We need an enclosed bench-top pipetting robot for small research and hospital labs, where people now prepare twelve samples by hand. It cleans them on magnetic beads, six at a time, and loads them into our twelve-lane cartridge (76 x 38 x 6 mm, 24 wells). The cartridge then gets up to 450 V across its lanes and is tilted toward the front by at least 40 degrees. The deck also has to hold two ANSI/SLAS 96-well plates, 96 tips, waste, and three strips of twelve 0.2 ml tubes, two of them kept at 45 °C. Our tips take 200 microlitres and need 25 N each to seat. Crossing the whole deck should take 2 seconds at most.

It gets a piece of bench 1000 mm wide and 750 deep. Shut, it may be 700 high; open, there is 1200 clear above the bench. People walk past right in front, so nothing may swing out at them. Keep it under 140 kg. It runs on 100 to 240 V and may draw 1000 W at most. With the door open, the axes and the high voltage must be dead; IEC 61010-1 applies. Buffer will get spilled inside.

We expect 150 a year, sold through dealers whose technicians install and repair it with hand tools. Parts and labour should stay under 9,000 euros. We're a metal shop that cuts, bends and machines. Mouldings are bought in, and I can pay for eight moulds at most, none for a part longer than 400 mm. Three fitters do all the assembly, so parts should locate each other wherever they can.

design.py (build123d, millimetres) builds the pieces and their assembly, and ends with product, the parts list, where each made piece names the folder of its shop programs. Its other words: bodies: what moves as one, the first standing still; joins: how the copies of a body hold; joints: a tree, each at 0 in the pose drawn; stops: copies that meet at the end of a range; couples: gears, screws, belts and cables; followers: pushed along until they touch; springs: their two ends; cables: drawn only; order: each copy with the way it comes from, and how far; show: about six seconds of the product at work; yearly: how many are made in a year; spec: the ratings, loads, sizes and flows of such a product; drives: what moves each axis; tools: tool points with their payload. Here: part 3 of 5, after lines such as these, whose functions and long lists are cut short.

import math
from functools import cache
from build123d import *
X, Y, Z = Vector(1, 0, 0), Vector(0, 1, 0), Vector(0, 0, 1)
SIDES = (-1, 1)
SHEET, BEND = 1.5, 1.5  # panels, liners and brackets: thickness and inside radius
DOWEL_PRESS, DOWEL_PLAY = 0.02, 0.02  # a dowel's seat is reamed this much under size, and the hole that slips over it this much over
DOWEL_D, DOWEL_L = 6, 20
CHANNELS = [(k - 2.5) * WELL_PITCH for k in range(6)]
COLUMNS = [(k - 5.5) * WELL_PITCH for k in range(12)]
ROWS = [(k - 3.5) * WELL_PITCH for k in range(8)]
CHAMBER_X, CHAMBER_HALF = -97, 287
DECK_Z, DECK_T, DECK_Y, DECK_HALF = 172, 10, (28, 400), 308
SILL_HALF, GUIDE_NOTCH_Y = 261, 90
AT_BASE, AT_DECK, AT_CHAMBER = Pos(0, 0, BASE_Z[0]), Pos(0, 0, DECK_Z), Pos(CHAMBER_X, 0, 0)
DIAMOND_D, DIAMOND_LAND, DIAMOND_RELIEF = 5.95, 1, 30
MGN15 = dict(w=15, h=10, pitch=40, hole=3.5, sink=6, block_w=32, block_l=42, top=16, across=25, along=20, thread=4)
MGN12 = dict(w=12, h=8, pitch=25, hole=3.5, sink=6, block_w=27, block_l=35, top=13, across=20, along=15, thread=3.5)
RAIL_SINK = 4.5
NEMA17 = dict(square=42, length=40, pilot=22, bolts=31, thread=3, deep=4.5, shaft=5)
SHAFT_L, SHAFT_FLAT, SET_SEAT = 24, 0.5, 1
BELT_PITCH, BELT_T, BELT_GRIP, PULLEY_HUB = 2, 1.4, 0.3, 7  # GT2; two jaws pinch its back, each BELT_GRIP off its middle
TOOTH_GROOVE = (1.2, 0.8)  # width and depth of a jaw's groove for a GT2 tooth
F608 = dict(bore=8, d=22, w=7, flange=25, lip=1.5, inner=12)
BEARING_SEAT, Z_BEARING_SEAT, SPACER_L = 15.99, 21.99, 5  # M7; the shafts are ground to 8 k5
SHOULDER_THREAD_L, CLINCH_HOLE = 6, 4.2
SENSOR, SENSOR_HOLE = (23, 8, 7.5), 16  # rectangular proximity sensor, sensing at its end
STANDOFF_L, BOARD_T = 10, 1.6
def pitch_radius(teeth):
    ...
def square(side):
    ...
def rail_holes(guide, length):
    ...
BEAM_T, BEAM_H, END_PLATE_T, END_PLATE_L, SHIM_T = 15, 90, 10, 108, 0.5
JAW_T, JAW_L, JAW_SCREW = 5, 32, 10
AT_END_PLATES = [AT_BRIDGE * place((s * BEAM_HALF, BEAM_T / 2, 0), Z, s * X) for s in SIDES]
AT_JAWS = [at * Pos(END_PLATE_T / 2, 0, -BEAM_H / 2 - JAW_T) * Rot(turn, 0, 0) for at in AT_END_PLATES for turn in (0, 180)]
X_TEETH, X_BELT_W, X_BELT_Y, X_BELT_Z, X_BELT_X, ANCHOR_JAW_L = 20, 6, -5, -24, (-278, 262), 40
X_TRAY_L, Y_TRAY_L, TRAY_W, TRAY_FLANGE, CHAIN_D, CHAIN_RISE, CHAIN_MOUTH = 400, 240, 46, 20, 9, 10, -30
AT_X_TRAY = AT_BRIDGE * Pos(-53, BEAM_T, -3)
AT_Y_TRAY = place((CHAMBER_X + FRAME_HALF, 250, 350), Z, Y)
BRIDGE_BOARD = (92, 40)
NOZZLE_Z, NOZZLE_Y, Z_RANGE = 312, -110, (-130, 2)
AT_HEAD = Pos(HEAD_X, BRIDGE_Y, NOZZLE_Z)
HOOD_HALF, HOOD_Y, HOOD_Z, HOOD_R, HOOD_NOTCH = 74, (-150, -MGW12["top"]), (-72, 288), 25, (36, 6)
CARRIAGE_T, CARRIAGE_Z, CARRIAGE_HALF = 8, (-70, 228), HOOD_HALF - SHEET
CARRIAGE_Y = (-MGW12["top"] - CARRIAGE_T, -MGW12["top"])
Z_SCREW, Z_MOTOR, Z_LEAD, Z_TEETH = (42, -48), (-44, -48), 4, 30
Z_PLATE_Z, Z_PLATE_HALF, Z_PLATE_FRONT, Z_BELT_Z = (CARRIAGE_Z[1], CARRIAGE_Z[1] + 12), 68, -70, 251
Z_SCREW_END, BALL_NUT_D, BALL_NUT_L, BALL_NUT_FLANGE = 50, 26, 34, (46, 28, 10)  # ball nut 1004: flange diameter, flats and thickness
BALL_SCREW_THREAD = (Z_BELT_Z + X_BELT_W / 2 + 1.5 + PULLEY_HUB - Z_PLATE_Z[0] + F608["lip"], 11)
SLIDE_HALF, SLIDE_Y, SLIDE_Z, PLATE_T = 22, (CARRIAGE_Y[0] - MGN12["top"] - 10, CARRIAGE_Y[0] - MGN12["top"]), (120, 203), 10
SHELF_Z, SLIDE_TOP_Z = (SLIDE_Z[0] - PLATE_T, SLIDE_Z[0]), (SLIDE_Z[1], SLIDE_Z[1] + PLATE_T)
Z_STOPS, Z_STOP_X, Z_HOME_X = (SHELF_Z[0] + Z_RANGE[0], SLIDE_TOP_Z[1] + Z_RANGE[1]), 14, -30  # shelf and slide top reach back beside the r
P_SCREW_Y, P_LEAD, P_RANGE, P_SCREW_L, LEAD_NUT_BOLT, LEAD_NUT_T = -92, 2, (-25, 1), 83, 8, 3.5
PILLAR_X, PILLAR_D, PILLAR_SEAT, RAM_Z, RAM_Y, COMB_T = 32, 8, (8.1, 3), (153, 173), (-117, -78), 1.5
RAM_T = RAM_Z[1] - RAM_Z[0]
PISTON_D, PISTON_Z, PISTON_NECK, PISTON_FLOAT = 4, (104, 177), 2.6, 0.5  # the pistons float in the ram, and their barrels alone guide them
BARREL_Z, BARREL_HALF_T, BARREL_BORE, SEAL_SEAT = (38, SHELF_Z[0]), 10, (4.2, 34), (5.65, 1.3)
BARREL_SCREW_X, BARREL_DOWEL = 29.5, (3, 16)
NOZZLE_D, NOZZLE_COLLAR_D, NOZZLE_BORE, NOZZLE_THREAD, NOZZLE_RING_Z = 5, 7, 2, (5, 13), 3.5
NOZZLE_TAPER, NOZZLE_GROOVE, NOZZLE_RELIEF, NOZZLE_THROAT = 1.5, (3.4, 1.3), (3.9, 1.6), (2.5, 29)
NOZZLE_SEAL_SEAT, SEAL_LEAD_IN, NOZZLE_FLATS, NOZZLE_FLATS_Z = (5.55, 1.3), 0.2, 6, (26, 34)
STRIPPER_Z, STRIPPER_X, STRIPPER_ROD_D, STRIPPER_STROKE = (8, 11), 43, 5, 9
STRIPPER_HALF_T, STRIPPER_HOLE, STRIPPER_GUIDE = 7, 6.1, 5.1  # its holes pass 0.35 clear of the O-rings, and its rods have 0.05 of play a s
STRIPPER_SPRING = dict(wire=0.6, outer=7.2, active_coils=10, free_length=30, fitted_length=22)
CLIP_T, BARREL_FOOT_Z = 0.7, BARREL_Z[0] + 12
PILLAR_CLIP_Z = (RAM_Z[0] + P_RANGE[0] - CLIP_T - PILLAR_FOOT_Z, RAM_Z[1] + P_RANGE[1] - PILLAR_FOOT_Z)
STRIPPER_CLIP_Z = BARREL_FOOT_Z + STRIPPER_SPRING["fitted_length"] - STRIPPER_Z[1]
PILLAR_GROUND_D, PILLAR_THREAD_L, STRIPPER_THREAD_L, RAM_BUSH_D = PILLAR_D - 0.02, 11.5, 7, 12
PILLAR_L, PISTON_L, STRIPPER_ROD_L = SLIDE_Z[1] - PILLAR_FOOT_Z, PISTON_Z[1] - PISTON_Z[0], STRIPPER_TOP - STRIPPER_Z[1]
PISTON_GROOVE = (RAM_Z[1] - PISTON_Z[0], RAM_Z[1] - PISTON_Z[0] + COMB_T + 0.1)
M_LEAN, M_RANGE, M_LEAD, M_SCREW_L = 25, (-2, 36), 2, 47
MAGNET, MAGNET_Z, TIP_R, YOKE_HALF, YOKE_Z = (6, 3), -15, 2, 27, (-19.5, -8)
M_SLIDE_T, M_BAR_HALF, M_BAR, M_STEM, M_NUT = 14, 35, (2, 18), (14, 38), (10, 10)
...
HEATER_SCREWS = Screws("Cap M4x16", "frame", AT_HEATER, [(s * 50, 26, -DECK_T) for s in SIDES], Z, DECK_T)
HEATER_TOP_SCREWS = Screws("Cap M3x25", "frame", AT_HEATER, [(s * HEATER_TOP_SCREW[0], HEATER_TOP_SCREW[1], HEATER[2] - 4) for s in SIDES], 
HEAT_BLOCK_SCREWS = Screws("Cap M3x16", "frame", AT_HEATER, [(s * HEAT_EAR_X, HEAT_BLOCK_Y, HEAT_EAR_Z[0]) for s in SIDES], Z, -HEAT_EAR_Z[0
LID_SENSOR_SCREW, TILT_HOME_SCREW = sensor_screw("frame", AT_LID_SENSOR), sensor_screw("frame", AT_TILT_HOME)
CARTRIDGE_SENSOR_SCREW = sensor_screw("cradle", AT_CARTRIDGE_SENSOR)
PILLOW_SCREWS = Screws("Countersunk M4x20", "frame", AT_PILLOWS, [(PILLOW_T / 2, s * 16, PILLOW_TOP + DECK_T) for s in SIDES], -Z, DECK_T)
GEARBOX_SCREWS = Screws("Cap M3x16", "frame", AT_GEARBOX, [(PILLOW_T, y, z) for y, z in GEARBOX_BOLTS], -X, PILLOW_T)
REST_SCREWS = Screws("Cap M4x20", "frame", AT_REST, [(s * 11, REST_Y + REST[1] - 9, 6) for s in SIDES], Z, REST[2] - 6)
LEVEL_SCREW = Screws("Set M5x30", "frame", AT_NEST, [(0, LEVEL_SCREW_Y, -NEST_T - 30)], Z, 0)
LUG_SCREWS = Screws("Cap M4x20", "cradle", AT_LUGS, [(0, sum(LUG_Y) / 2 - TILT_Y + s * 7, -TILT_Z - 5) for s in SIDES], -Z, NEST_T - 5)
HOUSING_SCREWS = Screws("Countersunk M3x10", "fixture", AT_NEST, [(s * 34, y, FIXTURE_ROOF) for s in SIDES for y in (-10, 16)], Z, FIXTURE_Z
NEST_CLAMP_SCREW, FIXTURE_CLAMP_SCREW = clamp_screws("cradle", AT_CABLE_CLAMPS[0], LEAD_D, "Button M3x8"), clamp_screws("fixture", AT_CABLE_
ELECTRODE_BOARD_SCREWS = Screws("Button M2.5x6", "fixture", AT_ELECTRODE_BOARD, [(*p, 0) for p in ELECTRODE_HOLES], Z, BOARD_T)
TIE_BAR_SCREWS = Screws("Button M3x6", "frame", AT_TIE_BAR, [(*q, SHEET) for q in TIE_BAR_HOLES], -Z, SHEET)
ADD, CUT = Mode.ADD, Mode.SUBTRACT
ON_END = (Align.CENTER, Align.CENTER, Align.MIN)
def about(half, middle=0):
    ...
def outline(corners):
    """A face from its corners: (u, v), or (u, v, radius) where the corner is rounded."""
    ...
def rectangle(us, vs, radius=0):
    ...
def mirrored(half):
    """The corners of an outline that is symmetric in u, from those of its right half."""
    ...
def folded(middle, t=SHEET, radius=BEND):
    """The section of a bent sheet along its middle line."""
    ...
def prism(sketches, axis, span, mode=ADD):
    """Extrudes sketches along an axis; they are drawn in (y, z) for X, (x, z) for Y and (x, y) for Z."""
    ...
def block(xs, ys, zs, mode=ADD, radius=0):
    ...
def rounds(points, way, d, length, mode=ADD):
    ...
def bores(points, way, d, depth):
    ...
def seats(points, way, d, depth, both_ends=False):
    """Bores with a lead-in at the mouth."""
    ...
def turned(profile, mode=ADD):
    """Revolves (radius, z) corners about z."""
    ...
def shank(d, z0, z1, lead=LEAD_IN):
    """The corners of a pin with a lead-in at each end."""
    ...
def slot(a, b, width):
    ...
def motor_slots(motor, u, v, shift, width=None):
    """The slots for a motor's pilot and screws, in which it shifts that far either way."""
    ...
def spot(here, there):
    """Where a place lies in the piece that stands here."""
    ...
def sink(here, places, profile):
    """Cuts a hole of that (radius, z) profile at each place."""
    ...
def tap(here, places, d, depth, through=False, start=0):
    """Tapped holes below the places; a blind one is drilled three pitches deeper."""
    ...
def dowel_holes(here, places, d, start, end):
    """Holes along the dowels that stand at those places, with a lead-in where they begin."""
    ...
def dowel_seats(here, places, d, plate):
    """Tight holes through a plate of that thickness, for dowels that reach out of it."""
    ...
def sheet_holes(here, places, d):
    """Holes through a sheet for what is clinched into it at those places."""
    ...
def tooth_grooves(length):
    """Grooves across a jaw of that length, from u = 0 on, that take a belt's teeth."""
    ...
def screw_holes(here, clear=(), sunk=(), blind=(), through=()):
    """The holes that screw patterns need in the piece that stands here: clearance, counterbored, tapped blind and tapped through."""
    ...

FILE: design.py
def make_bridge_shim():
    """It is cut from the foil, 0.2 to 0.8 thick, that fills the gap between an end plate and its blocks."""
    with BuildPart() as p:
        prism(rectangle(about(END_PLATE_L / 2 - 5), (-24, MGN15["block_w"] / 2 - 0.5), 2), X, (END_PLATE_T, END_PLATE_T + SHIM_T))
        screw_holes(AT_END_PLATES[0], clear=Y_BLOCK_SCREWS[:1])
    return p.part


def make_belt_jaw():
    with BuildPart() as p:
        prism(outline([(-5, 0), (4, 0), (4, BELT_GRIP), (14, BELT_GRIP), (14, JAW_T), (-5, JAW_T)]), Y, about(JAW_L / 2))
        prism([Pos(3.4, 0) * groove for groove in tooth_grooves(JAW_L)], Z, (0, BELT_GRIP + TOOTH_GROOVE[1]), CUT)
        screw_holes(AT_JAWS[0], clear=[JAW_SCREWS])
    return p.part


def chain_tray(here, length, screws, nuts):
    prism(folded([(SHEET / 2, -TRAY_FLANGE), (SHEET / 2, -SHEET / 2), (TRAY_W, -SHEET / 2)]), X, about(length / 2))
    sheet_holes(here, nuts, CLINCH_HOLE)
    screw_holes(here, clear=[screws])


def make_x_chain_tray():
    with BuildPart() as p:
        chain_tray(AT_X_TRAY, X_TRAY_L, X_TRAY_SCREWS, AT_CLINCH_NUTS[1])
    return p.part


def make_y_chain_tray():
    with BuildPart() as p:
        chain_tray(AT_Y_TRAY, Y_TRAY_L, Y_TRAY_SCREWS, AT_CLINCH_NUTS[0])
    return p.part

# ---- Head
def make_hood():
    x, front = HOOD_HALF - SHEET / 2, HOOD_Y[0] + SHEET / 2
    with BuildPart() as p:
        prism(folded([(-x, HOOD_Y[1]), (-x, front), (x, front), (x, HOOD_Y[1])], radius=HOOD_R - SHEET), Z, HOOD_Z)
        prism(rectangle(about(HOOD_NOTCH[0]), (HOOD_Z[0] - 20, HOOD_NOTCH[1]), 8), Y, about(5, front), CUT)
        screw_holes(AT_HEAD, clear=HOOD_SCREWS)
    return p.part


def make_carriage():
    with BuildPart() as p:
        block(about(CARRIAGE_HALF), CARRIAGE_Y, CARRIAGE_Z)
        prism([rectangle(about(20, s * 42), (5, Z_CHAIN_Z[0] - 12), 8) for s in SIDES], Y, CARRIAGE_Y, CUT)
        tap(AT_HEAD, AT_Z_BUFFERS, 4, CARRIAGE_T, True)
        dowel_holes(AT_HEAD, AT_X_PINS, DOWEL_D - DOWEL_PRESS, CARRIAGE_T, 0)
        dowel_holes(AT_HEAD, AT_Z_RAIL_PINS, Z_RAIL_PIN[0] - DOWEL_PRESS, CARRIAGE_T, 0)
        dowel_holes(AT_HEAD, AT_PLATE_DOWELS, HEAD_DOWEL[0] + DOWEL_PLAY, DOWEL_REACH, -1)
        screw_holes(AT_HEAD, clear=[ANCHOR_SCREWS], sunk=[X_BLOCK_SCREWS], blind=[Z_PLATE_SCREWS, *HOOD_SCREWS], through=[Z_RAIL_SCREWS, Z_HOME_SCREW, Z_CHAIN_SCREWS, CARRIAGE_CLAMP_SCREW])
    return p.part


def make_belt_anchor():
    with BuildPart() as p:
        block(about(24), (CARRIAGE_Y[1], -1), (BELT_GRIP, 11))
        prism([Pos(0, -8.8) * Rot(0, 0, 90) * groove for groove in tooth_grooves(ANCHOR_JAW_L)], Z, (0, BELT_GRIP + TOOTH_GROOVE[1]), CUT)
        screw_holes(AT_BELT_ANCHOR, blind=[ANCHOR_SCREWS, X_JAW_SCREWS])
    return p.part


def make_anchor_jaw():
    with BuildPart() as p:
        prism(outline([(CARRIAGE_Y[1], -4), (-1, -4), (-1, -BELT_GRIP), (-8.4, -BELT_GRIP), (-8.4, BELT_GRIP), (CARRIAGE_Y[1], BELT_GRIP)]), X, about(ANCHOR_JAW_L / 2))
        screw_holes(AT_BELT_ANCHOR, clear=[X_JAW_SCREWS])
    return p.part


def make_z_bearing_plate():
    with BuildPart() as p:
        leads = [(-55, CARRIAGE_Y[1], 1), (-55, -26.5, 3.5), (-62, -26.5, 3), (-Z_PLATE_HALF, -31.5, 3)]  # they pass its rear left corner
        prism(outline([(-Z_PLATE_HALF, Z_PLATE_FRONT, 4), (Z_PLATE_HALF, Z_PLATE_FRONT, 4), (Z_PLATE_HALF, CARRIAGE_Y[1]), *leads]), Z, Z_PLATE_Z)
        dowel_seats(AT_HEAD, AT_PLATE_DOWELS, HEAD_DOWEL[0], Z_PLATE_Z[1] - Z_PLATE_Z[0])
        seats([(*Z_SCREW, Z_PLATE_Z[0])], Z, Z_BEARING_SEAT, Z_PLATE_Z[1] - Z_PLATE_Z[0], both_ends=True)
        # The Z motor slides to tension its belt.
        prism(motor_slots(NEMA17, *Z_MOTOR, (1, 0)), Z, Z_PLATE_Z, CUT)
        prism(motor_slots(NEMA17, *Z_MOTOR, (1, 0), 6.5)[1:], Z, (Z_PLATE_Z[0] + Z_MOTOR_SCREWS.grip, Z_PLATE_Z[1]), CUT)
        screw_holes(AT_HEAD, clear=[Z_PLATE_SCREWS])
    return p.part


def make_chain_arm():
    half, front, notch = Z_PLATE_HALF - 2, CARRIAGE_Y[0] - 3, (-53, CARRIAGE_Y[1] + 2)
    with BuildPart() as p:
        prism(outline([(half, front, 3), (half, CHAIN_ARM_Y, 3), (-half, CHAIN_ARM_Y, 3), (-half, notch[1], 3), (*notch, 3), (notch[0], front, 3)]), Z, (0, SHEET))
        sheet_holes(AT_CHAIN_ARM, AT_CLINCH_NUTS[2], CLINCH_HOLE)
        screw_holes(AT_CHAIN_ARM, clear=[Z_PLATE_SCREWS])
    return p.part


def make_z_slide():
    with BuildPart() as p:
        block(about(SLIDE_HALF), SLIDE_Y, SLIDE_Z)
        dowel_holes(AT_HEAD, AT_BLOCK_PINS, HEAD_DOWEL[0] - DOWEL_PRESS, 0, SLIDE_Y[1] - SLIDE_Y[0])
        dowel_holes(AT_HEAD, AT_SLIDE_DOWELS, SLIDE_DOWEL[0] + DOWEL_PLAY, DOWEL_REACH, -0.5)
        screw_holes(AT_HEAD, sunk=[Z_BLOCK_SCREWS], blind=SLIDE_SCREWS, through=[P_HOME_SCREW])
    return p.part


def make_z_chain_bracket():
    (left, right), (low, high) = CHAIN_BRACKET_X, SHELF_Z
    edge, top = Z_CHAIN_X - 7, spot(AT_HEAD, AT_LOOM_CLAMPS[2]).Z + 6
    with BuildPart() as p:
        prism(outline([(right + 6, low, 3), (right + 6, high, 3), (left, high + 24, 10), (left, top, 3), (edge, top, 3), (edge, low + 28, 10), (left - 6, low, 3)]), Y, (SHELF_FRONT - CHAIN_BRACKET_T, SHELF_FRONT))
        screw_holes(AT_HEAD, clear=[CHAIN_BRACKET_SCREWS], through=BRACKET_FITTINGS)
    return p.part


def rail_notch(rear):
    """The corners, from right to left, of the notch in which the Z rail and its pins pass a plate's rear edge."""
    half = MGN12["w"] / 2 + Z_RAIL_PIN[0] + 1
    return [(half, rear, 1), (half, SLIDE_Y[1], 3.5), (-half, SLIDE_Y[1], 3.5), (-half, rear, 1)]


def make_slide_top():
    nut, rear, wide = Z_SCREW, Z_SCREW[1] + 22, PILLAR_X + 8
    with BuildPart() as p:
        prism(outline([(-SLIDE_HALF, rear, 2), (-SLIDE_HALF, -78, 4), (-wide, -78, 4), (-wide, -114, 4), (wide, -114, 4), (wide, -84, 4), (nut[0] + 17, nut[1] - 22, 4),
                       (nut[0] + 17, rear, 4), *rail_notch(rear)]), Z, SLIDE_TOP_Z)
        seats([(*nut, SLIDE_TOP_Z[1])], -Z, BALL_NUT_D + 0.1, PLATE_T)
        seats([(0, P_SCREW_Y, SLIDE_TOP_Z[1])], -Z, NEMA17["pilot"] + 0.1, PLATE_T)
        bores([(*q, SLIDE_TOP_Z[1]) for q in M_BRACKET_BOLTS], -Z, 8.5, PLATE_T)  # the magnet bracket's screws go in through these
        dowel_seats(AT_HEAD, AT_SLIDE_DOWELS[2:], SLIDE_DOWEL[0], PLATE_T)
        screw_holes(AT_HEAD, clear=[SLIDE_SCREWS[1], PILLAR_SCREWS[1]], sunk=[P_MOTOR_SCREWS], through=[BALL_NUT_SCREWS, TOP_CLAMP_SCREW])
    return p.part


def make_shelf():
    wide, wing, rear = STRIPPER_X + 7, -Z_HOME_X + 5, CARRIAGE_Y[0] - 1
    with BuildPart() as p:
        prism(outline(mirrored([(wide, SHELF_FRONT, 4), (wide, -82, 4), (wing, -72, 6), (wing, rear, 2), *rail_notch(rear)[:2]])), Z, SHELF_Z)
        bores([(x, NOZZLE_Y, SHELF_Z[0]) for x in CHANNELS], Z, BARREL_BORE[0], PLATE_T)
        bores([(s * STRIPPER_X, NOZZLE_Y, SHELF_Z[0]) for s in SIDES], Z, STRIPPER_GUIDE, PLATE_T)
        seats([(s * PILLAR_X, P_SCREW_Y, SHELF_Z[1]) for s in SIDES], -Z, *PILLAR_SEAT)
        dowel_holes(AT_HEAD, AT_BARREL_DOWELS, BARREL_DOWEL[0] - DOWEL_PRESS, 0, PLATE_T)
        dowel_seats(AT_HEAD, AT_SLIDE_DOWELS[:2], SLIDE_DOWEL[0], PLATE_T)
        screw_holes(AT_HEAD, clear=[SLIDE_SCREWS[0], PILLAR_SCREWS[0], BARREL_SCREWS, M_BRACKET_SCREWS], blind=[CHAIN_BRACKET_SCREWS], through=[SHELF_CLAMP_SCREW])
    return p.part


def make_cylinder_block():
    foot, low, high = BARREL_FOOT_Z, *BARREL_Z
    tops = [(x, NOZZLE_Y, high) for x in CHANNELS]
    with BuildPart() as p:
        prism(outline(mirrored([(STRIPPER_X + 6, low), (STRIPPER_X + 6, foot), (STRIPPER_X - 8, foot, 3.5), (STRIPPER_X - 8, high)])), Y, about(BARREL_HALF_T, NOZZLE_Y))
        bores(tops, -Z, *SEAL_SEAT)
        bores(tops, -Z, *BARREL_BORE)
        bores(tops, -Z, 3.5, high - low)
        tap(AT_HEAD, [at * Pos(0, 0, low) * Rot(180, 0, 0) for at in AT_CHANNELS], NOZZLE_THREAD[0], NOZZLE_THREAD[1] + 1.5)
        seat, depth = NOZZLE_SEAL_SEAT[0] / 2, NOZZLE_SEAL_SEAT[1]
        sink(AT_HEAD, AT_CHANNELS, [(seat + SEAL_LEAD_IN, low), (seat, low + SEAL_LEAD_IN), (seat, low + depth)])
        bores([(s * STRIPPER_X, NOZZLE_Y, low) for s in SIDES], Z, STRIPPER_GUIDE, foot - low)
        dowel_holes(AT_HEAD, AT_BARREL_DOWELS, BARREL_DOWEL[0] + DOWEL_PLAY, PLATE_T, BARREL_DOWEL[1] + 2)
        screw_holes(AT_HEAD, blind=[BARREL_SCREWS])
    return p.part


def make_nozzle():
    r, collar, seat, bore = NOZZLE_D / 2, NOZZLE_COLLAR_D / 2, BARREL_Z[0], NOZZLE_BORE / 2
    thread, end = NOZZLE_THREAD[0] / 2, BARREL_Z[0] + NOZZLE_THREAD[1]
    groove, root, neck, relief = about(NOZZLE_GROOVE[1] / 2, NOZZLE_RING_Z), NOZZLE_GROOVE[0] / 2, NOZZLE_RELIEF[0] / 2, seat + NOZZLE_RELIEF[1]
    with BuildPart() as p:
        turned([(bore, 0), (r - 0.5, 0), (r, NOZZLE_TAPER), (r, groove[0]), (root, groove[0]), (root, groove[1]), (r, groove[1]), (r, STRIPPER_Z[1]), (collar, STRIPPER_Z[1]),
                (collar, seat), (neck, seat), (neck, relief), (thread, relief), (thread, end - 0.6), (thread - 0.6, end), (bore, end)])
        bores([(0, 0, end)], -Z, *NOZZLE_THROAT)
        for s in SIDES:  # spanner flats
            block(about(collar), about(1, s * (NOZZLE_FLATS / 2 + 1)), NOZZLE_FLATS_Z, CUT)
    return p.part


def make_piston():
    r, neck, groove, length = PISTON_D / 2, PISTON_NECK / 2, PISTON_GROOVE, PISTON_L
    with BuildPart() as p:
        turned([(0, 0), (r - 0.4, 0), (r, 1), (r, groove[0]), (neck, groove[0]), (neck, groove[1]), (r, groove[1]), (r, length - 0.3), (r - 0.3, length), (0, length)])
    return p.part


def make_pillar():
    with BuildPart() as p:
        turned(shank(PILLAR_GROUND_D, 0, PILLAR_L))
        for z in PILLAR_CLIP_Z:  # DIN 6799 size 6
            turned([(3, z), (5, z), (5, z + CLIP_T + 0.05), (3, z + CLIP_T + 0.05)], CUT)
        tap(Pos(), [Rot(180, 0, 0), Pos(0, 0, PILLAR_L)], 4, PILLAR_THREAD_L)
    return p.part


def make_ram():
    wide = STRIPPER_X + 5
    with BuildPart() as p:
        prism(outline(mirrored([(wide, RAM_Y[0], 4), (wide, RAM_Y[1], 8), (4, RAM_Y[1], 4), (4, SLIDE_Y[0] - 2, 2)])), Z, RAM_Z)
        bores([(x, NOZZLE_Y, RAM_Z[0]) for x in CHANNELS], Z, PISTON_D + PISTON_FLOAT, RAM_T)
        seats([(s * PILLAR_X, P_SCREW_Y, RAM_Z[1]) for s in SIDES], -Z, RAM_BUSH_D, RAM_T)
        bores([(0, P_SCREW_Y, RAM_Z[0])], Z, 10.3, RAM_T)
        screw_holes(AT_HEAD, clear=[P_NUT_SCREWS], blind=[COMB_SCREWS])
    return p.part


def make_piston_comb():
    with BuildPart() as p:
        block(about(35), (RAM_Y[0], NOZZLE_Y + 5), (RAM_Z[1], RAM_Z[1] + COMB_T), radius=2)
        prism([slot((x, NOZZLE_Y), (x, NOZZLE_Y + 10), PISTON_NECK + PISTON_FLOAT) for x in CHANNELS], Z, (RAM_Z[1], RAM_Z[1] + COMB_T), CUT)
        screw_holes(AT_HEAD, clear=[COMB_SCREWS])
    return p.part


def make_stripper():
    with BuildPart() as p:
        block(about(STRIPPER_X + 7), about(STRIPPER_HALF_T, NOZZLE_Y), STRIPPER_Z, radius=4)
        bores([(x, NOZZLE_Y, STRIPPER_Z[0]) for x in CHANNELS], Z, STRIPPER_HOLE, 3)
        screw_holes(AT_HEAD, clear=[STRIPPER_SCREWS])
    return p.part


def make_stripper_rod():
    z = STRIPPER_CLIP_Z
    with BuildPart() as p:
        turned(shank(STRIPPER_ROD_D, 0, STRIPPER_ROD_L))
        turned([(2, z), (4, z), (4, z + CLIP_T + 0.05), (2, z + CLIP_T + 0.05)], CUT)  # DIN 6799 size 4
        tap(Pos(), [Rot(180, 0, 0)], 3, STRIPPER_THREAD_L)
    return p.part


def coil_spring(spring):
    with BuildPart() as p:
        rounds([(0, 0, 0)], Z, spring["outer"], spring["fitted_length"])
        bores([(0, 0, 0)], Z, spring["outer"] - 2 * spring["wire"], spring["fitted_length"])
    return p.part


def make_stripper_spring():
    return coil_spring(STRIPPER_SPRING)


def make_magnet_bracket():
    def corner(y, z, web=None):
        """A corner of the leaning block, or the place where that face of it meets the web."""
        q = spot(AT_HEAD, AT_M_BLOCK * Pos(0, y, z))
        return (q.Y, q.Z) if web is None else (web, q.Z + (q.Y - web) * math.tan(math.radians(M_LEAN)))

    (wide, rear), top = M_BLOCK_HALF, SHELF_Z[0]
    with BuildPart() as p:
        prism(outline([(M_WEB_Y[0], top), corner(0, 0, M_WEB_Y[0]), corner(rear, 0), corner(rear, M_BLOCK_H), (*corner(0, M_BLOCK_H, M_WEB_Y[1]), 6.5),
                       (M_WEB_Y[1], top - PLATE_T, 6.5), (M_FLANGE_Y, top - PLATE_T), (M_FLANGE_Y, top)]), X, about(wide))
        seats([spot(AT_HEAD, AT_M_BLOCK)], M_WAY, M_PILOT, M_BLOCK_H)
        seats([spot(AT_HEAD, at) for at in AT_M_SEATS], M_WAY, M_BUSH[1], M_BLOCK_H)
        sink(AT_HEAD, M_NUT_SCREW.seats, [(2.25, 0), (2.25, rear)])  # a key reaches the nut's set screw
        screw_holes(AT_HEAD, clear=[M_MOTOR_SCREWS], blind=[M_HOME_SCREW])
        tap(AT_HEAD, M_BRACKET_SCREWS.seats, 4, PLATE_T, True, M_BRACKET_SCREWS.grip)
    return p.part


def make_magnet_slide():
    (low, high), stem, top = M_BAR, M_STEM[0] / 2, M_STEM[1]
    with BuildPart() as p:
        prism(outline(mirrored([(M_BAR_HALF, low, 2), (M_BAR_HALF, high), (stem, high, 2.5), (stem, top)])), Y, about(M_SLIDE_T / 2))
        seats([(0, 0, top)], -Z, M_NUT[0] + 0.1, M_NUT[1])
        bores([(0, 0, top)], -Z, 6.6, top)
        bores([(0, 0, top - M_NUT[1] / 2)], Y, 3, M_SLIDE_T / 2)
        tap(AT_M_SLIDE, AT_M_RODS, 5, high - low, True)
        screw_holes(AT_M_SLIDE, blind=[YOKE_SCREWS])
    return p.part


def make_magnet_yoke():
    foot = spot(AT_M_SLIDE, AT_YOKE_KNEE * Pos(0, 0, YOKE_Z[0] - YOKE_Z[1]))
    with BuildPart() as p:
        prism(folded([(foot.Y, foot.Z), (-YOKE_OFF, 0), (-YOKE_OFF, M_BAR[1] - 3)]), X, about(YOKE_HALF))
        screw_holes(AT_M_SLIDE, clear=[YOKE_SCREWS])
    return p.part


# ---- Deck and its stations
def opening(at, xs, ys, radius=3):
    return Pos(at.position.X, at.position.Y) * rectangle(xs, ys, radius)


def make_deck():
    front, back = DECK_Y
    lid_cable = (AT_LID_SENSOR * Pos(0, 0, SENSOR[2] / 2)).position
    with BuildPart() as p:
        prism(Pos(CHAMBER_X, 0) * outline(mirrored([(SILL_HALF, front), (SILL_HALF, GUIDE_NOTCH_Y, 2), (DECK_HALF, GUIDE_NOTCH_Y), (DECK_HALF, back)])), Z, (-DECK_T, 0))
        prism([opening(AT_NEST, *STATION_OPENING), opening(AT_BIN, about(BIN[0] / 2 + 0.7), about(BIN[1] / 2 + 0.7), 1),
               opening(AT_CARRIER, about(53.5), about(36)), opening(AT_SHEATHS, about(28), about(15)),
               opening(AT_HEATER, about(HEATER[0] / 2 - 0.5), about(HEAT_BLOCK[1] / 2 + 2, HEAT_BLOCK_Y), 1)], Z, (-DECK_T, 0), CUT)
        seats([(q.X, q.Y, 0) for q in PLATE_PINS + PLATE_KEYS + CARRIER_PINS], -Z, PIN_D - DOWEL_PRESS, DECK_T)
        bores([(lid_cable.X, lid_cable.Y, 0)], -Z, 6.6, DECK_T)
        screw_holes(AT_DECK, clear=[DECK_SCREWS, HEATER_SCREWS, PILLOW_SCREWS], blind=[SILL_SCREWS, BACK_LINER_FOOT_SCREWS],
                    through=[*LINER_FOOT_SCREWS, LOCATOR_SCREWS, FENCE_SCREWS, SHEATH_SCREWS, HANGER_SCREWS, HEATER_TOP_SCREWS, REST_SCREWS])
    return p.part


def make_plate_fence():
    with BuildPart() as p:
        block(about(FENCE[0] / 2), about(FENCE[1] / 2), (0, FENCE[2]), radius=1)
        screw_holes(AT_FENCES[0], clear=[FENCE_SCREWS])
    return p.part


def make_locator():
    with BuildPart() as p:
        block(about(LOCATOR[0] / 2), about(LOCATOR[1] / 2), (0, LOCATOR[2]), radius=1.5)
        screw_holes(AT_LOCATORS[0], sunk=[LOCATOR_SCREWS])
    return p.part


def make_tip_carrier():
    with BuildPart() as p:
        block(about(CARRIER[0] / 2), about(CARRIER[1] / 2), (0, CARRIER[2]), radius=3)
        bores([(x, y, 0) for x in COLUMNS for y in ROWS], Z, 5.6, CARRIER[2])
        bores([spot(AT_CARRIER, Pos(q)) for q in CARRIER_PINS], Z, PIN_D + 0.2, CARRIER[2])
        block(about(15), about(6, -CARRIER[1] / 2), (CARRIER[2] - 5, CARRIER[2]), CUT, 3.5)  # finger notch
    return p.part


def make_sheath_holder():
    with BuildPart() as p:
        block(about(SHEATH_HOLDER[0] / 2), about(SHEATH_HOLDER[1] / 2), (0, SHEATH_HOLDER[2]), radius=5)
        prism([slot((CHANNELS[0], y), (CHANNELS[-1], y), 8.5) for y in SHEATH_ROWS], Z, (0, SHEATH_HOLDER[2]), CUT)
        screw_holes(AT_SHEATHS, clear=[SHEATH_SCREWS])
    return p.part


def make_waste_bin():
    x, y, t, top = BIN[0] / 2 - BIN_T / 2, BIN[1] / 2 - BIN_T / 2, BIN_T, BIN[2]
    lip, notch = y + BIN_LIP, spot(AT_BIN, AT_TANK).Y - TANK_LID_W / 2 - TANK_PLAY
    with BuildPart() as p:
        prism(folded([(-x, top), (-x, t / 2), (x, t / 2), (x, top)], t, t), Y, about(BIN[1] / 2 - 3 * t))
        prism(folded([(-lip, top - t / 2), (-y, top - t / 2), (-y, t / 2), (y, t / 2), (y, top - t / 2), (lip, top - t / 2)], t, t), X, about(BIN[0] / 2 - 3 * t))
        block(about(BIN_TAB[0] / 2), (-lip - BIN_TAB[1], -y - 2 * t), (top - t, top), radius=2)
        for s in SIDES:  # the walls widen above the bend reliefs; the welds that shut seams and reliefs are not drawn
            block(about(t / 2, s * x), about(BIN[1] / 2 - t - 0.3), (4 * t, top))
            block(about(BIN[0] / 2), about(t / 2, s * y), (4 * t, top - 4 * t))
            block(about(t, s * x), (notch, y), (top - BIN_NOTCH, top), CUT)  # the liquid container's lid lies in this notch, against the rear wall
    return p.part


def make_bin_hanger():
    x, top = BIN[0] / 2 + 3, BIN_SUNK - DECK_T - SHEET / 2
    with BuildPart() as p:
        prism(folded([(-x - 19, top), (-x, top), (-x, -SHEET / 2), (x, -SHEET / 2), (x, top), (x + 19, top)]), Y, about(25))
        screw_holes(AT_BIN, clear=[HANGER_SCREWS])
    return p.part


def make_liquid_container():
    with BuildPart() as p:
        block(about(TANK[0] / 2), about(TANK[1] / 2), (-TANK[2], 0), radius=3)
        block(about(TANK_POCKET[0] / 2), about(TANK_POCKET[1] / 2), (-TANK_POCKET[2], 0), CUT, 6.5)
        screw_holes(AT_TANK, blind=[TANK_SCREWS])
    return p.part


def make_container_lid():
    x, t = BIN[0] / 2 + 1.5, BIN_T
    with BuildPart() as p:
        prism(folded([(-x, -9), (-x, t / 2), (x, t / 2), (x, -9)], t, t), Y, about(TANK_LID_W / 2))
        bores([(c, 0, 0) for c in CHANNELS], Z, TANK_PORT, t)
        screw_holes(AT_TANK, clear=[TANK_SCREWS])
    return p.part


def on_taper(d):
    """The radius and height at which the cone of a seated tube has that diameter."""
    return d / 2, TUBE_TOP - TUBE_L + (d - TUBE_TIP) / 2 / math.tan(math.radians(TUBE_TAPER / 2))


def tube_wells(rows):
    """Conical wells, drilled on a little below the tubes' tips."""
    mouth, foot = WELL_D
    sink(Pos(), [Pos(x, y, 0) for x in COLUMNS for y in rows], [(mouth / 2, HEATER[2]), on_taper(mouth), on_taper(foot), (foot / 2, TUBE_TOP - TUBE_L - 1)])


def make_heater_housing():
    top = HEATER[2]
    with BuildPart() as p:
        block(about(HEATER[0] / 2), about(HEATER[1] / 2), (0, top), radius=2)
        block(about(HEAT_BLOCK[0] / 2 + 1.5), about(HEAT_BLOCK[1] / 2 + 1.5, HEAT_BLOCK_Y), (0, top), CUT, 7)
        tube_wells([SAMPLE_ROW])
        bores([(*q, top) for q in STRIP_KEYS], -Z, STRIP_KEY_D - DOWEL_PRESS, -STRIP_KEY_Z[0])
        bores([(*LID_CATCH, top)], -Z, 6.1, 1.5)
        tap(AT_HEATER, AT_LID_PIVOTS, 3, SHOULDER_THREAD_L + 1)
        screw_holes(AT_HEATER, sunk=[HEATER_TOP_SCREWS], blind=[HEATER_SCREWS, HEAT_BLOCK_SCREWS, LID_SENSOR_SCREW])
    return p.part

def make_heat_block():
    with BuildPart() as p:
        block(about(HEAT_BLOCK[0] / 2), about(HEAT_BLOCK[1] / 2, HEAT_BLOCK_Y), (HEAT_EAR_Z[1], HEATER[2]), radius=5.5)
        block(about(HEAT_EAR_X + 3.5), about(HEAT_BLOCK[1] / 2, HEAT_BLOCK_Y), HEAT_EAR_Z, radius=3)
        tube_wells(HEAT_ROWS)
        screw_holes(AT_HEATER, clear=[HEAT_BLOCK_SCREWS])
    return p.part


def make_tube_lid():
    # At full opening the lid's rear edge stands against the back of the housing.
    ear, swing = HEATER[0] / 2 + 0.3 + LID_T / 2, math.radians(LID_OPEN)
    rear = LID_PIVOT[0] + ((LID_Z - LID_PIVOT[1]) * math.sin(swing) - (HEATER[1] / 2 - LID_PIVOT[0])) / -math.cos(swing)
    half, front, zs = ear - 1.5 * LID_T, -HEATER[1] / 2 - 2, (LID_Z, LID_Z + LID_T)
    pairs = [(a + b) / 2 for a, b in zip(COLUMNS[::2], COLUMNS[1::2])]
    with BuildPart() as p:
        prism(outline([(-half, rear), (-half, front, 3), (37, front, 1), (37, front - 10, 3), (half, front - 10, 3), (half, rear)]), Z, zs)
        prism(folded([(-ear, LID_PIVOT[1] - 6), (-ear, sum(zs) / 2), (ear, sum(zs) / 2), (ear, LID_PIVOT[1] - 6)], LID_T, LID_T), Y, about(7, LID_PIVOT[0]))
        prism([rectangle(about(7.5, x), about(high, y), 3) for x in pairs for y, high in ((HEAT_BLOCK_Y, 9.5), (SAMPLE_ROW, 3.5))], Z, zs, CUT)
        bores([(*q, LID_Z) for q in STRIP_KEYS], Z, STRIP_KEY_D + 1.1, LID_T)  # a reversed strip lies on the keys and holds the lid open
        bores([(-2 * ear, *LID_PIVOT)], X, 4.25, 4 * ear)
    return p.part


def make_nest():
    width, depth, high = CARTRIDGE
    spring, (x, y) = spot(AT_NEST, AT_FIXTURE_SPRING), FIXTURE_SPRING_AT
    with BuildPart() as p:
        prism(outline(mirrored([(NEST_HALF, NEST_Y[0], 2), (NEST_HALF, NEST_TAIL_Y, 2), (NEST_TAIL, NEST_TAIL_Y, 3.5), (NEST_TAIL, NEST_Y[1], 2)])), Z, (-NEST_T, 0))
        # The cartridge slides in over a lip and is pressed down behind it; a finger lifts it at the notch. The pocket's play lies to the left and the rear.
        block(about(width / 2 + 1.8), (NEST_Y[0] - 10, CARTRIDGE_Y - 10), (CARTRIDGE_LIP - high, 0), CUT, 3.5)
        block((-width / 2 - CARTRIDGE_PLAY, width / 2), (CARTRIDGE_Y - depth / 2, CARTRIDGE_Y + depth / 2 + CARTRIDGE_PLAY), (-high, 0), CUT, 2.5)
        block(about(10), (NEST_Y[0] - 10, CARTRIDGE_Y - depth / 2 + 6), (-high - 4, 0), CUT, 3.5)
        bores([spot(AT_NEST, AT_THRUST_PIN * Pos(-THRUST_PRELOAD, 0, 0))], -Z, *THRUST_SLEEVE)
        bores([spot(AT_NEST, AT_FIXTURE_SENSOR) + Z], -Z, FIXTURE_SENSOR[0], NEST_T + 1)
        bores([(0, CARTRIDGE_Y, 0), (*NEST_CABLE_WAY, 0)], -Z, 9, NEST_T)
        # Above its seat the spring has room to lean back as the fixture opens.
        bores([spring], Z, FIXTURE_SPRING["outer"] + 0.6, SPRING_SEATS[0])
        prism(slot((x, y), (x, y + 3), FIXTURE_SPRING["outer"] + 1.2), Z, (spring.Z + SPRING_SEATS[0], 0), CUT)
        bores([(*LATCH_POST_AT, 0)], -Z, *POST_SEAT)
        tap(AT_NEST, [*AT_HINGE_PINS, AT_LATCH_POST], 3, SHOULDER_THREAD_L + 1.5)
        screw_holes(AT_NEST, sunk=[LUG_SCREWS], blind=[CARTRIDGE_SENSOR_SCREW, NEST_CLAMP_SCREW])
    return p.part


def make_tilt_lug():
    top, r, (front, rear) = -TILT_Z - NEST_T, LUG_R, [y - TILT_Y for y in LUG_Y]
    with BuildPart() as p:
        prism(outline([(-r, -r, 8), (r, -r, 8), (rear, 4, 4), (rear, top), (front, top), (-r, 8, 6)]), X, about(LUG_T / 2))
        seats([(-LUG_T / 2, 0, 0)], X, LUG_BORE, LUG_T)
        bores([(0, 0, 0)], -Z, 4, r)
        screw_holes(AT_LUGS[0], blind=[LUG_SCREWS])
    return p.part


def make_nest_rest():
    with BuildPart() as p:
        block(about(REST[0] / 2), (REST_Y, REST_Y + REST[1]), (0, REST[2]), radius=2)
        bores([(0, LEVEL_SCREW_Y, 0)], Z, LEVEL_SCREW.d, REST[2])
        screw_holes(AT_REST, sunk=[REST_SCREWS], blind=[TILT_HOME_SCREW])
    return p.part


def make_pillow_block():
    with BuildPart() as p:
        prism(outline(mirrored([(PILLOW_HALF, -20, 4), (PILLOW_HALF, PILLOW_TOP)])), X, (0, PILLOW_T))
        seats([(0, 0, 0)], X, BEARING_SEAT, PILLOW_T)
        screw_holes(AT_PILLOWS[0], clear=[GEARBOX_SCREWS], blind=[PILLOW_SCREWS])
    return p.part


def make_tilt_shaft():
    flats = [about(4, spot(AT_TILT, at).X) for at in AT_LUGS] + [(TILT_SHAFT_X[0], TILT_SHAFT_X[0] + GEARBOX_L + 2)]
    with BuildPart() as p:
        rounds([(TILT_SHAFT_X[0], 0, 0)], X, TILT_D, TILT_SHAFT_X[1] - TILT_SHAFT_X[0])
        for xs in flats:
            block(xs, about(TILT_D), (-TILT_D, -TILT_D / 2 + SHAFT_FLAT), CUT)
    return p.part


def make_fixture_housing():
    (front, rear), low = HOUSING_Y, FIXTURE_Z[1]
    with BuildPart() as p:
        block(about(NEST_HALF), HOUSING_Y, (low, HOUSING_H), radius=2)
        block(about(LATCH_SCREW_X - 2), (front + 10, rear - 4), (low, HOUSING_H - 3), CUT, 6.5)
        block((-TONGUE_HALF - 2, TONGUE_HALF + LATCH_STROKE + 2), (front, 0), (low, LATCH_POST[1] + SHOULDER_HEAD[1] + 1), CUT)  # the latch's tongue passes here
        tap(AT_NEST, AT_LATCH_SCREWS, 3, SHOULDER_THREAD_L + 1)
        screw_holes(AT_NEST, blind=[HOUSING_SCREWS])
    return p.part


def make_electrode_fixture():
    skirt, top, foot = NEST_TAIL + HINGE_PLAY, FIXTURE_Z[1], FIXTURE_HINGE[1] - FIXTURE_LUG[1]
    board_rear, (x, y) = CARTRIDGE_Y + ELECTRODE_BOARD[1] / 2, LATCH_POST_AT
    with BuildPart() as p:
        block(about(NEST_HALF), NEST_Y, (0, top), radius=2)
        block(about(NEST_HALF), about(FIXTURE_LUG[0], FIXTURE_HINGE[0]), (foot, 0))
        block(about(skirt), NEST_Y, (foot, FIXTURE_Z[0]), CUT)
        block(about(FIXTURE_POCKET), (CARTRIDGE_Y - 23, 0), (0, FIXTURE_ROOF), CUT, 3.5)  # keeps 2 from the 500 V tracks and joints
        block(about(skirt), (board_rear + 1.5, NEST_Y[1] + 10), (0, FIXTURE_ROOF), CUT, 3.5)
        block(about(FIXTURE_WINDOW[0] / 2), about(FIXTURE_WINDOW[1] / 2, CARTRIDGE_Y), (0, top), CUT, 3.5)
        prism(slot((x, y - 8), (x, y), SHOULDER_HEAD[0] + 1), Z, (0, top), CUT)  # lets the latch's post pass
        bores([(*FIXTURE_SPRING_AT, 0)], Z, FIXTURE_SPRING["outer"] + 0.6, SPRING_SEATS[1])
        bores([(-NEST_HALF, *FIXTURE_HINGE)], X, HINGE_PIN[0] + HINGE_PLAY, 2 * NEST_HALF)
        dowel_holes(AT_NEST, AT_BOARD_DOWELS, BOARD_DOWEL[0] - DOWEL_PRESS, BOARD_T, BOARD_DOWEL[1] + 0.5)
        screw_holes(AT_NEST, clear=[HOUSING_SCREWS], through=[ELECTRODE_BOARD_SCREWS, FIXTURE_CLAMP_SCREW])
    return p.part


def make_latch():
    (low, high), ends, (x, y) = LATCH_Z, about(LATCH_SCREW_X + 10, -LATCH_STROKE / 2), LATCH_POST_AT
    ys, tongue = (HOUSING_Y[0] - LATCH_T, HOUSING_Y[0]), FIXTURE_Z[1] + LATCH_T / 2
    tip, rise, play = FIXTURE_Z[1] + WEDGE_TIP, 2 * TONGUE_HALF * math.tan(math.radians(WEDGE_ANGLE)), (LATCH_SLOT - 4) / 2
    with BuildPart() as p:
        prism(outline([(ends[0], low, 2), (ends[1], low, 2), (ends[1], high, 2), (3, high, 1), (3, high + 8, 2), (-3, high + 8, 2), (-3, high, 1), (ends[0], high, 2)]), Y, ys)
        prism(folded([(sum(ys) / 2, low), (sum(ys) / 2, tongue), (FORK_Y[1], tongue)], LATCH_T, LATCH_T), X, about(TONGUE_HALF))
        prism(slot((-2 * TONGUE_HALF, y), (x + LATCH_SPARE, y), LATCH_POST[0] + 0.6), Z, about(LATCH_T, tongue), CUT)
        prism(outline([(-TONGUE_HALF, tip), (TONGUE_HALF, tip + rise), (-TONGUE_HALF, tip + rise)]), Y, FORK_Y, CUT)
        prism([slot((s * LATCH_SCREW_X - LATCH_STROKE + play, sum(LATCH_Z) / 2), (s * LATCH_SCREW_X + LATCH_SPARE - play, sum(LATCH_Z) / 2), LATCH_SLOT) for s in SIDES], Y, ys, CUT)
    return p.part


def make_fixture_spring():
    return coil_spring(FIXTURE_SPRING)


def make_electrode():
    with BuildPart() as p:
        with BuildLine(Plane.YZ) as path:
            FilletPolyline((0, ELECTRODE_Z[0]), (0, ELECTRODE_Z[1]), (ELECTRODE_REACH, ELECTRODE_Z[1]), (ELECTRODE_REACH, ELECTRODE_TOP), radius=ELECTRODE_BEND_R)
        with BuildSketch(Plane.XY.offset(ELECTRODE_Z[0])):
            Circle(ELECTRODE_D / 2)
        sweep(path=path.line)
    return p.part


# ---- Electrics
def make_tie_bar():
    """The motion board's leads that go under the deck or to the electrode supply are tied to it, which takes their weight off the plugs."""
    leads = [spot(AT_TIE_BAR, AT_MOTION_BOARD * Pos(*MOTION_SOCKETS[f"J{k}"][1:])).X for k in range(3, 11)]
    with BuildPart() as p:
        block(about(TIE_BAR[0] / 2), about(TIE_BAR[1] / 2), (0, SHEET), radius=3)
        prism([slot((x + s * 4, -1.5), (x + s * 4, 1.5), 2.5) for x in leads for s in SIDES], Z, (0, SHEET), CUT)
        screw_holes(AT_TIE_BAR, clear=[TIE_BAR_SCREWS])
    return p.part


def bare_board(size, holes, d=3.2):
    block(about(size[0] / 2), about(size[1] / 2), (0, BOARD_T), radius=2)
    bores([(*q, 0) for q in holes], Z, d, BOARD_T)


def make_motion_board():
    with BuildPart() as p:
        bare_board(MOTION_BOARD, MOTION_HOLES)
    return p.part


def make_bridge_board():
    with BuildPart() as p:
        bare_board(BRIDGE_BOARD, board_holes(BRIDGE_BOARD))
    return p.part


def make_head_board():
    with BuildPart() as p:
        bare_board(HEAD_BOARD, board_holes(HEAD_BOARD))
    return p.part


def make_electrode_board():
    with BuildPart() as p:
        bare_board(ELECTRODE_BOARD, ELECTRODE_HOLES, 2.7)
        block(about(FIXTURE_WINDOW[0] / 2), about(FIXTURE_WINDOW[1] / 2), (0, BOARD_T), CUT, 3.5)
        bores([(*q, 0) for q in ELECTRODE_PADS], Z, EYELET_HOLE, BOARD_T)
        bores([(*q, 0) for q in BOARD_DOWELS], Z, BOARD_DOWEL_HOLE, BOARD_T)
    return p.part


# ---- Bought parts, to their catalogue's outer and mounting sizes; teeth, balls and windings are left out
SCREW_HEADS = {"Cap": {2.5: (4.5, 2.5), 3: (5.5, 3), 4: (7, 4), 5: (8.5, 5), 6: (10, 6)}, "Button": {2.5: (4.7, 1.4), 3: (5.7, 1.65), 4: (7.6, 2.2)}, "Tapping": {2.9: (5.5, 2.4)}}


@cache
def make_screw(kind, d, length):
    r, lead = d / 2, 0.12 * d
    tip = [(0, -length), (0.3, -length), (r, 0.8 * d - length)] if kind == "Tapping" else [(0, -length), (r - lead, -length), (r, lead - length)]
    across, top = SCREW_HEADS.get(kind, {}).get(d, (0, 0))
    head = {"Cap": [(r, 0), (across / 2, 0), (across / 2, 0.9 * top), (0.45 * across, top)], "Set": [(r, 0)], "Countersunk": [(r, -0.62 * d), (1.12 * d, 0)]}.get(
        kind, [(r, 0), (across / 2, 0), (across / 2, 0.15 * top), (0.44 * across, 0.5 * top), (0.24 * across, top)])
    with BuildPart() as p:
        turned(tip + head + [(0, top)])
        with BuildSketch(Plane.XY.offset(top)):
            RegularPolygon({"Cap": 0.45, "Set": 0.28}.get(kind, 0.34) * d, 6)
        extrude(amount=-0.38 * d, mode=CUT)
    return p.part


def make_ring(bore, outside, high):
    with BuildPart() as p:
        rounds([(0, 0, 0)], Z, outside, high)
        if bore:
            bores([(0, 0, 0)], Z, bore, high)
    return p.part


def make_dowel(d, length):
    with BuildPart() as p:
        turned(shank(d, 0, length, 0.1 * d))
    return p.part


def make_diamond_pin():
    """Its round shank is pressed into the base; its head is relieved to two lands, on its x axis."""
    r, slope = DIAMOND_D / 2, math.tan(math.radians(DIAMOND_RELIEF))
    side = DIAMOND_LAND / 2 + slope * math.sqrt(r ** 2 - (DIAMOND_LAND / 2) ** 2)
    with BuildPart() as p:
        turned(shank(DIAMOND_D, 0, DOWEL_L, 0.1 * DOWEL_D))
        prism(outline([(side / slope, 0), (0, side), (-side / slope, 0), (0, -side)]), Z, (0, DOWEL_L), Mode.INTERSECT)
        turned(shank(DOWEL_D, 0, BASE_T))
    return p.part


def make_o_ring(bore, cord):
    with BuildPart() as p:
        Torus((bore + cord) / 2, cord / 2)
    return p.part


def make_e_clip(groove, outside):
    with BuildPart() as p:
        add(make_ring(groove, outside, CLIP_T))
        prism(outline([(0, 0), (outside, -0.8 * outside), (outside, 0.8 * outside)]), Z, (0, CLIP_T), CUT)
    return p.part


def make_eyelet():
    with BuildPart() as p:
        rounds([(0, 0, 0)], Z, *EYELET)
        rounds([(0, 0, 0)], -Z, *EYELET_RIM)
        bores([(0, 0, -EYELET_RIM[1])], Z, ELECTRODE_D, EYELET_RIM[1] + EYELET[1])
    return p.part


def make_stud_part(steps):
    """A bought round part from (diameter, z from, z to) steps."""
    with BuildPart() as p:
        turned([(0, steps[0][1]), *[(d / 2, z) for d, *zs in steps for z in zs], (0, steps[-1][2])])
    return p.part


def make_shoulder_screw(d, length):
    return make_stud_part([(3, -SHOULDER_THREAD_L, 0), (d, 0, length), (SHOULDER_HEAD[0], length, length + SHOULDER_HEAD[1])])


def make_standoff(length):
    with BuildPart() as p:
        with BuildSketch():
            RegularPolygon(2.75, 6, major_radius=False)
        extrude(amount=length)
        rounds([(0, 0, 0)], -Z, 3, 6)
        bores([(0, 0, length)], -Z, 3, 6)
    return p.part


def rail_section(guide, grow=0):
    w, h = guide["w"] / 2 + grow, guide["h"] + grow
    return outline(mirrored([(w, 0), (w, h - 4 - grow), (w - 1, h - 3 - grow), (w, h - 2 - grow), (w, h)]))


def make_rail(guide, length):
    with BuildPart() as p:
        prism(rail_section(guide), X, about(length / 2))
        tops = [(x, 0, guide["h"]) for x in rail_holes(guide, length)]
        bores(tops, -Z, guide["hole"], guide["h"])
        bores(tops, -Z, guide["sink"], RAIL_SINK)
    return p.part


def block_holes(guide):
    return [(a * guide["along"] / 2, b * guide["across"] / 2, guide["top"]) for a in SIDES for b in SIDES]


def make_guide_block(guide):
    with BuildPart() as p:
        block(about(guide["block_l"] / 2), about(guide["block_w"] / 2), (3.2, guide["top"]))
        prism(rail_section(guide, 0.03), X, about(guide["block_l"]), CUT)
        bores(block_holes(guide), -Z, 3, guide["thread"] + 0.5)
    return p.part


def make_stator(motor, brake=False):
    """A stepper motor's case; its mounting face is z = 0, its plug on the +x side."""
    half, length = motor["square"] / 2, motor["length"] + 8 * brake
    cut = half - 0.14 * half
    with BuildPart() as p:
        prism(outline(mirrored([(cut, -half), (half, -cut), (half, cut), (cut, half)])), Z, (-length, 0))
        rounds([(0, 0, 0)], Z, motor["pilot"], 1.6)
        block((half, half + 5), about(7), (-length + 1, -length + 9))
        if brake:
            rounds([(0, 0, -length)], -Z, 38, 30)
        bores([(0, 0, 2)], -Z, motor["shaft"] + 0.1, 8)
        bores([(0, 0, -6)], -Z, 0.6 * motor["square"] + 0.3, motor["length"] - 12)
        bores([(*q, 0) for q in square(motor["bolts"])], -Z, motor["thread"], motor["deep"])
    return p.part


def make_rotor(motor, screw=None):
    """Its rotor, with a flat on the shaft or with a lead screw (diameter, length) in its place."""
    with BuildPart() as p:
        rounds([(0, 0, -6.1)], -Z, 0.6 * motor["square"], motor["length"] - 12.2)
        rounds([(0, 0, -7)], Z, motor["shaft"], 7 + (2 if screw else SHAFT_L))
        if screw:
            rounds([(0, 0, 2)], Z, screw[0], screw[1] - 2)
        else:
            block((motor["shaft"] / 2 - SHAFT_FLAT, 5), about(5), (5, SHAFT_L), CUT)
    return p.part


def wheel_profile(teeth, belt, bore):
    root, flange, half = pitch_radius(teeth) - BELT_T / 2, pitch_radius(teeth) + 1.5, belt / 2 + 0.5
    return [(bore / 2, -half - 1), (flange, -half - 1), (flange, -half), (root, -half), (root, half), (flange, half), (flange, half + 1)]


def make_pulley(teeth, belt, bore):
    top, hub = belt / 2 + 1.5, 7.5 + (bore > 7)
    with BuildPart() as p:
        turned(wheel_profile(teeth, belt, bore) + [(hub, top), (hub, top + PULLEY_HUB), (bore / 2, top + PULLEY_HUB)])
        bores([(0, 0, pulley_hub_z(belt))], X, 3, hub)
    return p.part


def make_idler_wheel(teeth, belt):
    with BuildPart() as p:
        turned(wheel_profile(teeth, belt, 5.05) + [(5.05 / 2, belt / 2 + 1.5)])
    return p.part


def make_idler_stud(belt, middle, thread):
    low, high = about(belt / 2 + 1.55, middle)
    return make_stud_part([(5, -thread, 0), (8, 0, low), (5, low, high), (8, high, high + 2.5)])


def make_belt(teeth, other, distance, width):
    def loop(grow):
        a, b = pitch_radius(teeth) + grow, pitch_radius(other) + grow
        lean = (a - b) / distance
        ends = [Vector(x + r * lean, s * r * math.sqrt(1 - lean ** 2)) for x, r in ((0, a), (distance, b)) for s in SIDES]
        return Face(Wire([Edge.make_three_point_arc(ends[0], (-a, 0), ends[1]), Edge.make_line(ends[1], ends[3]),
                          Edge.make_three_point_arc(ends[3], (distance + b, 0), ends[2]), Edge.make_line(ends[2], ends[0])]))

    with BuildPart() as p:
        prism(loop(BELT_T / 2), Z, about(width / 2))
        prism(loop(-BELT_T / 2), Z, about(width / 2), CUT)
    return p.part


def make_bearing_outer(size):
    r, w, lip, flange = size["d"] / 2, size["w"], size["w"] - size["lip"], size["flange"] / 2
    shield, race = size["inner"] / 2 + 0.05, 0.85 * r
    with BuildPart() as p:
        turned([(shield, 0.3), (race, 0.3), (race, 0), (r, 0), (r, lip), (flange, lip), (flange, w), (race, w), (race, w - 0.3), (shield, w - 0.3)])
    return p.part


def make_ball_screw():
    start, length = BALL_SCREW_THREAD
    with BuildPart() as p:
        add(make_stud_part([(10, Z_SCREW_END - Z_PLATE_Z[0] + F608["lip"], 0), (F608["bore"], 0, start + length)]))
        block((F608["bore"] / 2 - SHAFT_FLAT, 5), about(5), about(2.5, spot(AT_Z_SCREW, Z_PULLEY_SCREW.seats[0]).Z), CUT)
    return p.part


def make_ball_nut():
    flange, flats, thick = BALL_NUT_FLANGE
    with BuildPart() as p:
        add(make_stud_part([(BALL_NUT_D, thick - BALL_NUT_L, 0), (flange, 0, thick)]))
        block(about(flats / 2), about(flange), about(BALL_NUT_L), Mode.INTERSECT)
        bores([(0, 0, thick)], -Z, 10.05, BALL_NUT_L)
        screw_holes(AT_BALL_NUT, sunk=[BALL_NUT_SCREWS])
    return p.part


def make_hex_nut(d, across, high):
    with BuildPart() as p:
        with BuildSketch():
            RegularPolygon(across / 2, 6, major_radius=False)
            Circle(d / 2, mode=CUT)
        extrude(amount=high)
    return p.part


def make_lock_nut(d, across, hexagon, high):
    with BuildPart() as p:
        add(make_hex_nut(d, across, hexagon))
        add(Pos(0, 0, hexagon) * make_ring(d, 0.9 * across, high - hexagon))
    return p.part


def make_bored(steps, bore):
    with BuildPart() as p:
        add(make_stud_part(steps))
        bores([(0, 0, steps[0][1])], Z, bore, steps[-1][2] - steps[0][1])
    return p.part


def make_grommet(hole, wall):
    return make_bored([(hole + 6, -2, 0), (hole, 0, wall), (hole + 3, wall, wall + 2)], hole - 8)


def make_piston_nut():
    with BuildPart() as p:
        add(make_bored([(10.2, -11.5, 0), (22, 0, LEAD_NUT_T)], 8.05))
        with PolarLocations(LEAD_NUT_BOLT, 4):
            Cylinder(P_NUT_SCREWS.d / 2, LEAD_NUT_T, align=ON_END, mode=CUT)
    return p.part


def make_magnet_nut():
    with BuildPart() as p:
        add(make_ring(5.05, *M_NUT))
        block((M_NUT[0] / 2 - SHAFT_FLAT, 6), about(6), (0, M_NUT[1]), CUT)
    return p.part


def make_gearbox():
    with BuildPart() as p:
        prism(rectangle(about(21), (-36, 18), 4), X, (-GEARBOX_L, 0))
        rounds([(-GEARBOX_L / 2, 21, -15)], Y, 28, 4)
        prism(rectangle(about(21, -GEARBOX_L / 2), about(21, -15), 4), Y, (25, 65))
        bores([(0, 0, 0)], -X, 16.1, GEARBOX_L)
        bores([(0, y, z) for y, z in GEARBOX_BOLTS], -X, 3, 6)
    return p.part


def make_gearbox_output():
    with BuildPart() as p:
        rounds([(-0.5, 0, 0)], -X, 16, GEARBOX_L - 0.5)
        bores([(0, 0, 0)], -X, TILT_D, GEARBOX_L)
        block((-GEARBOX_L, -0.5), about(3), (-TILT_D / 2 - 1, -TILT_D / 2 + SHAFT_FLAT))
    return p.part


def make_sensor():
    with BuildPart() as p:
        block((-SENSOR[0], 0), about(SENSOR[1] / 2), (0, SENSOR[2]), radius=0.8)
        bores([(-SENSOR_HOLE, 0, 0)], Z, 3.2, SENSOR[2])
    return p.part
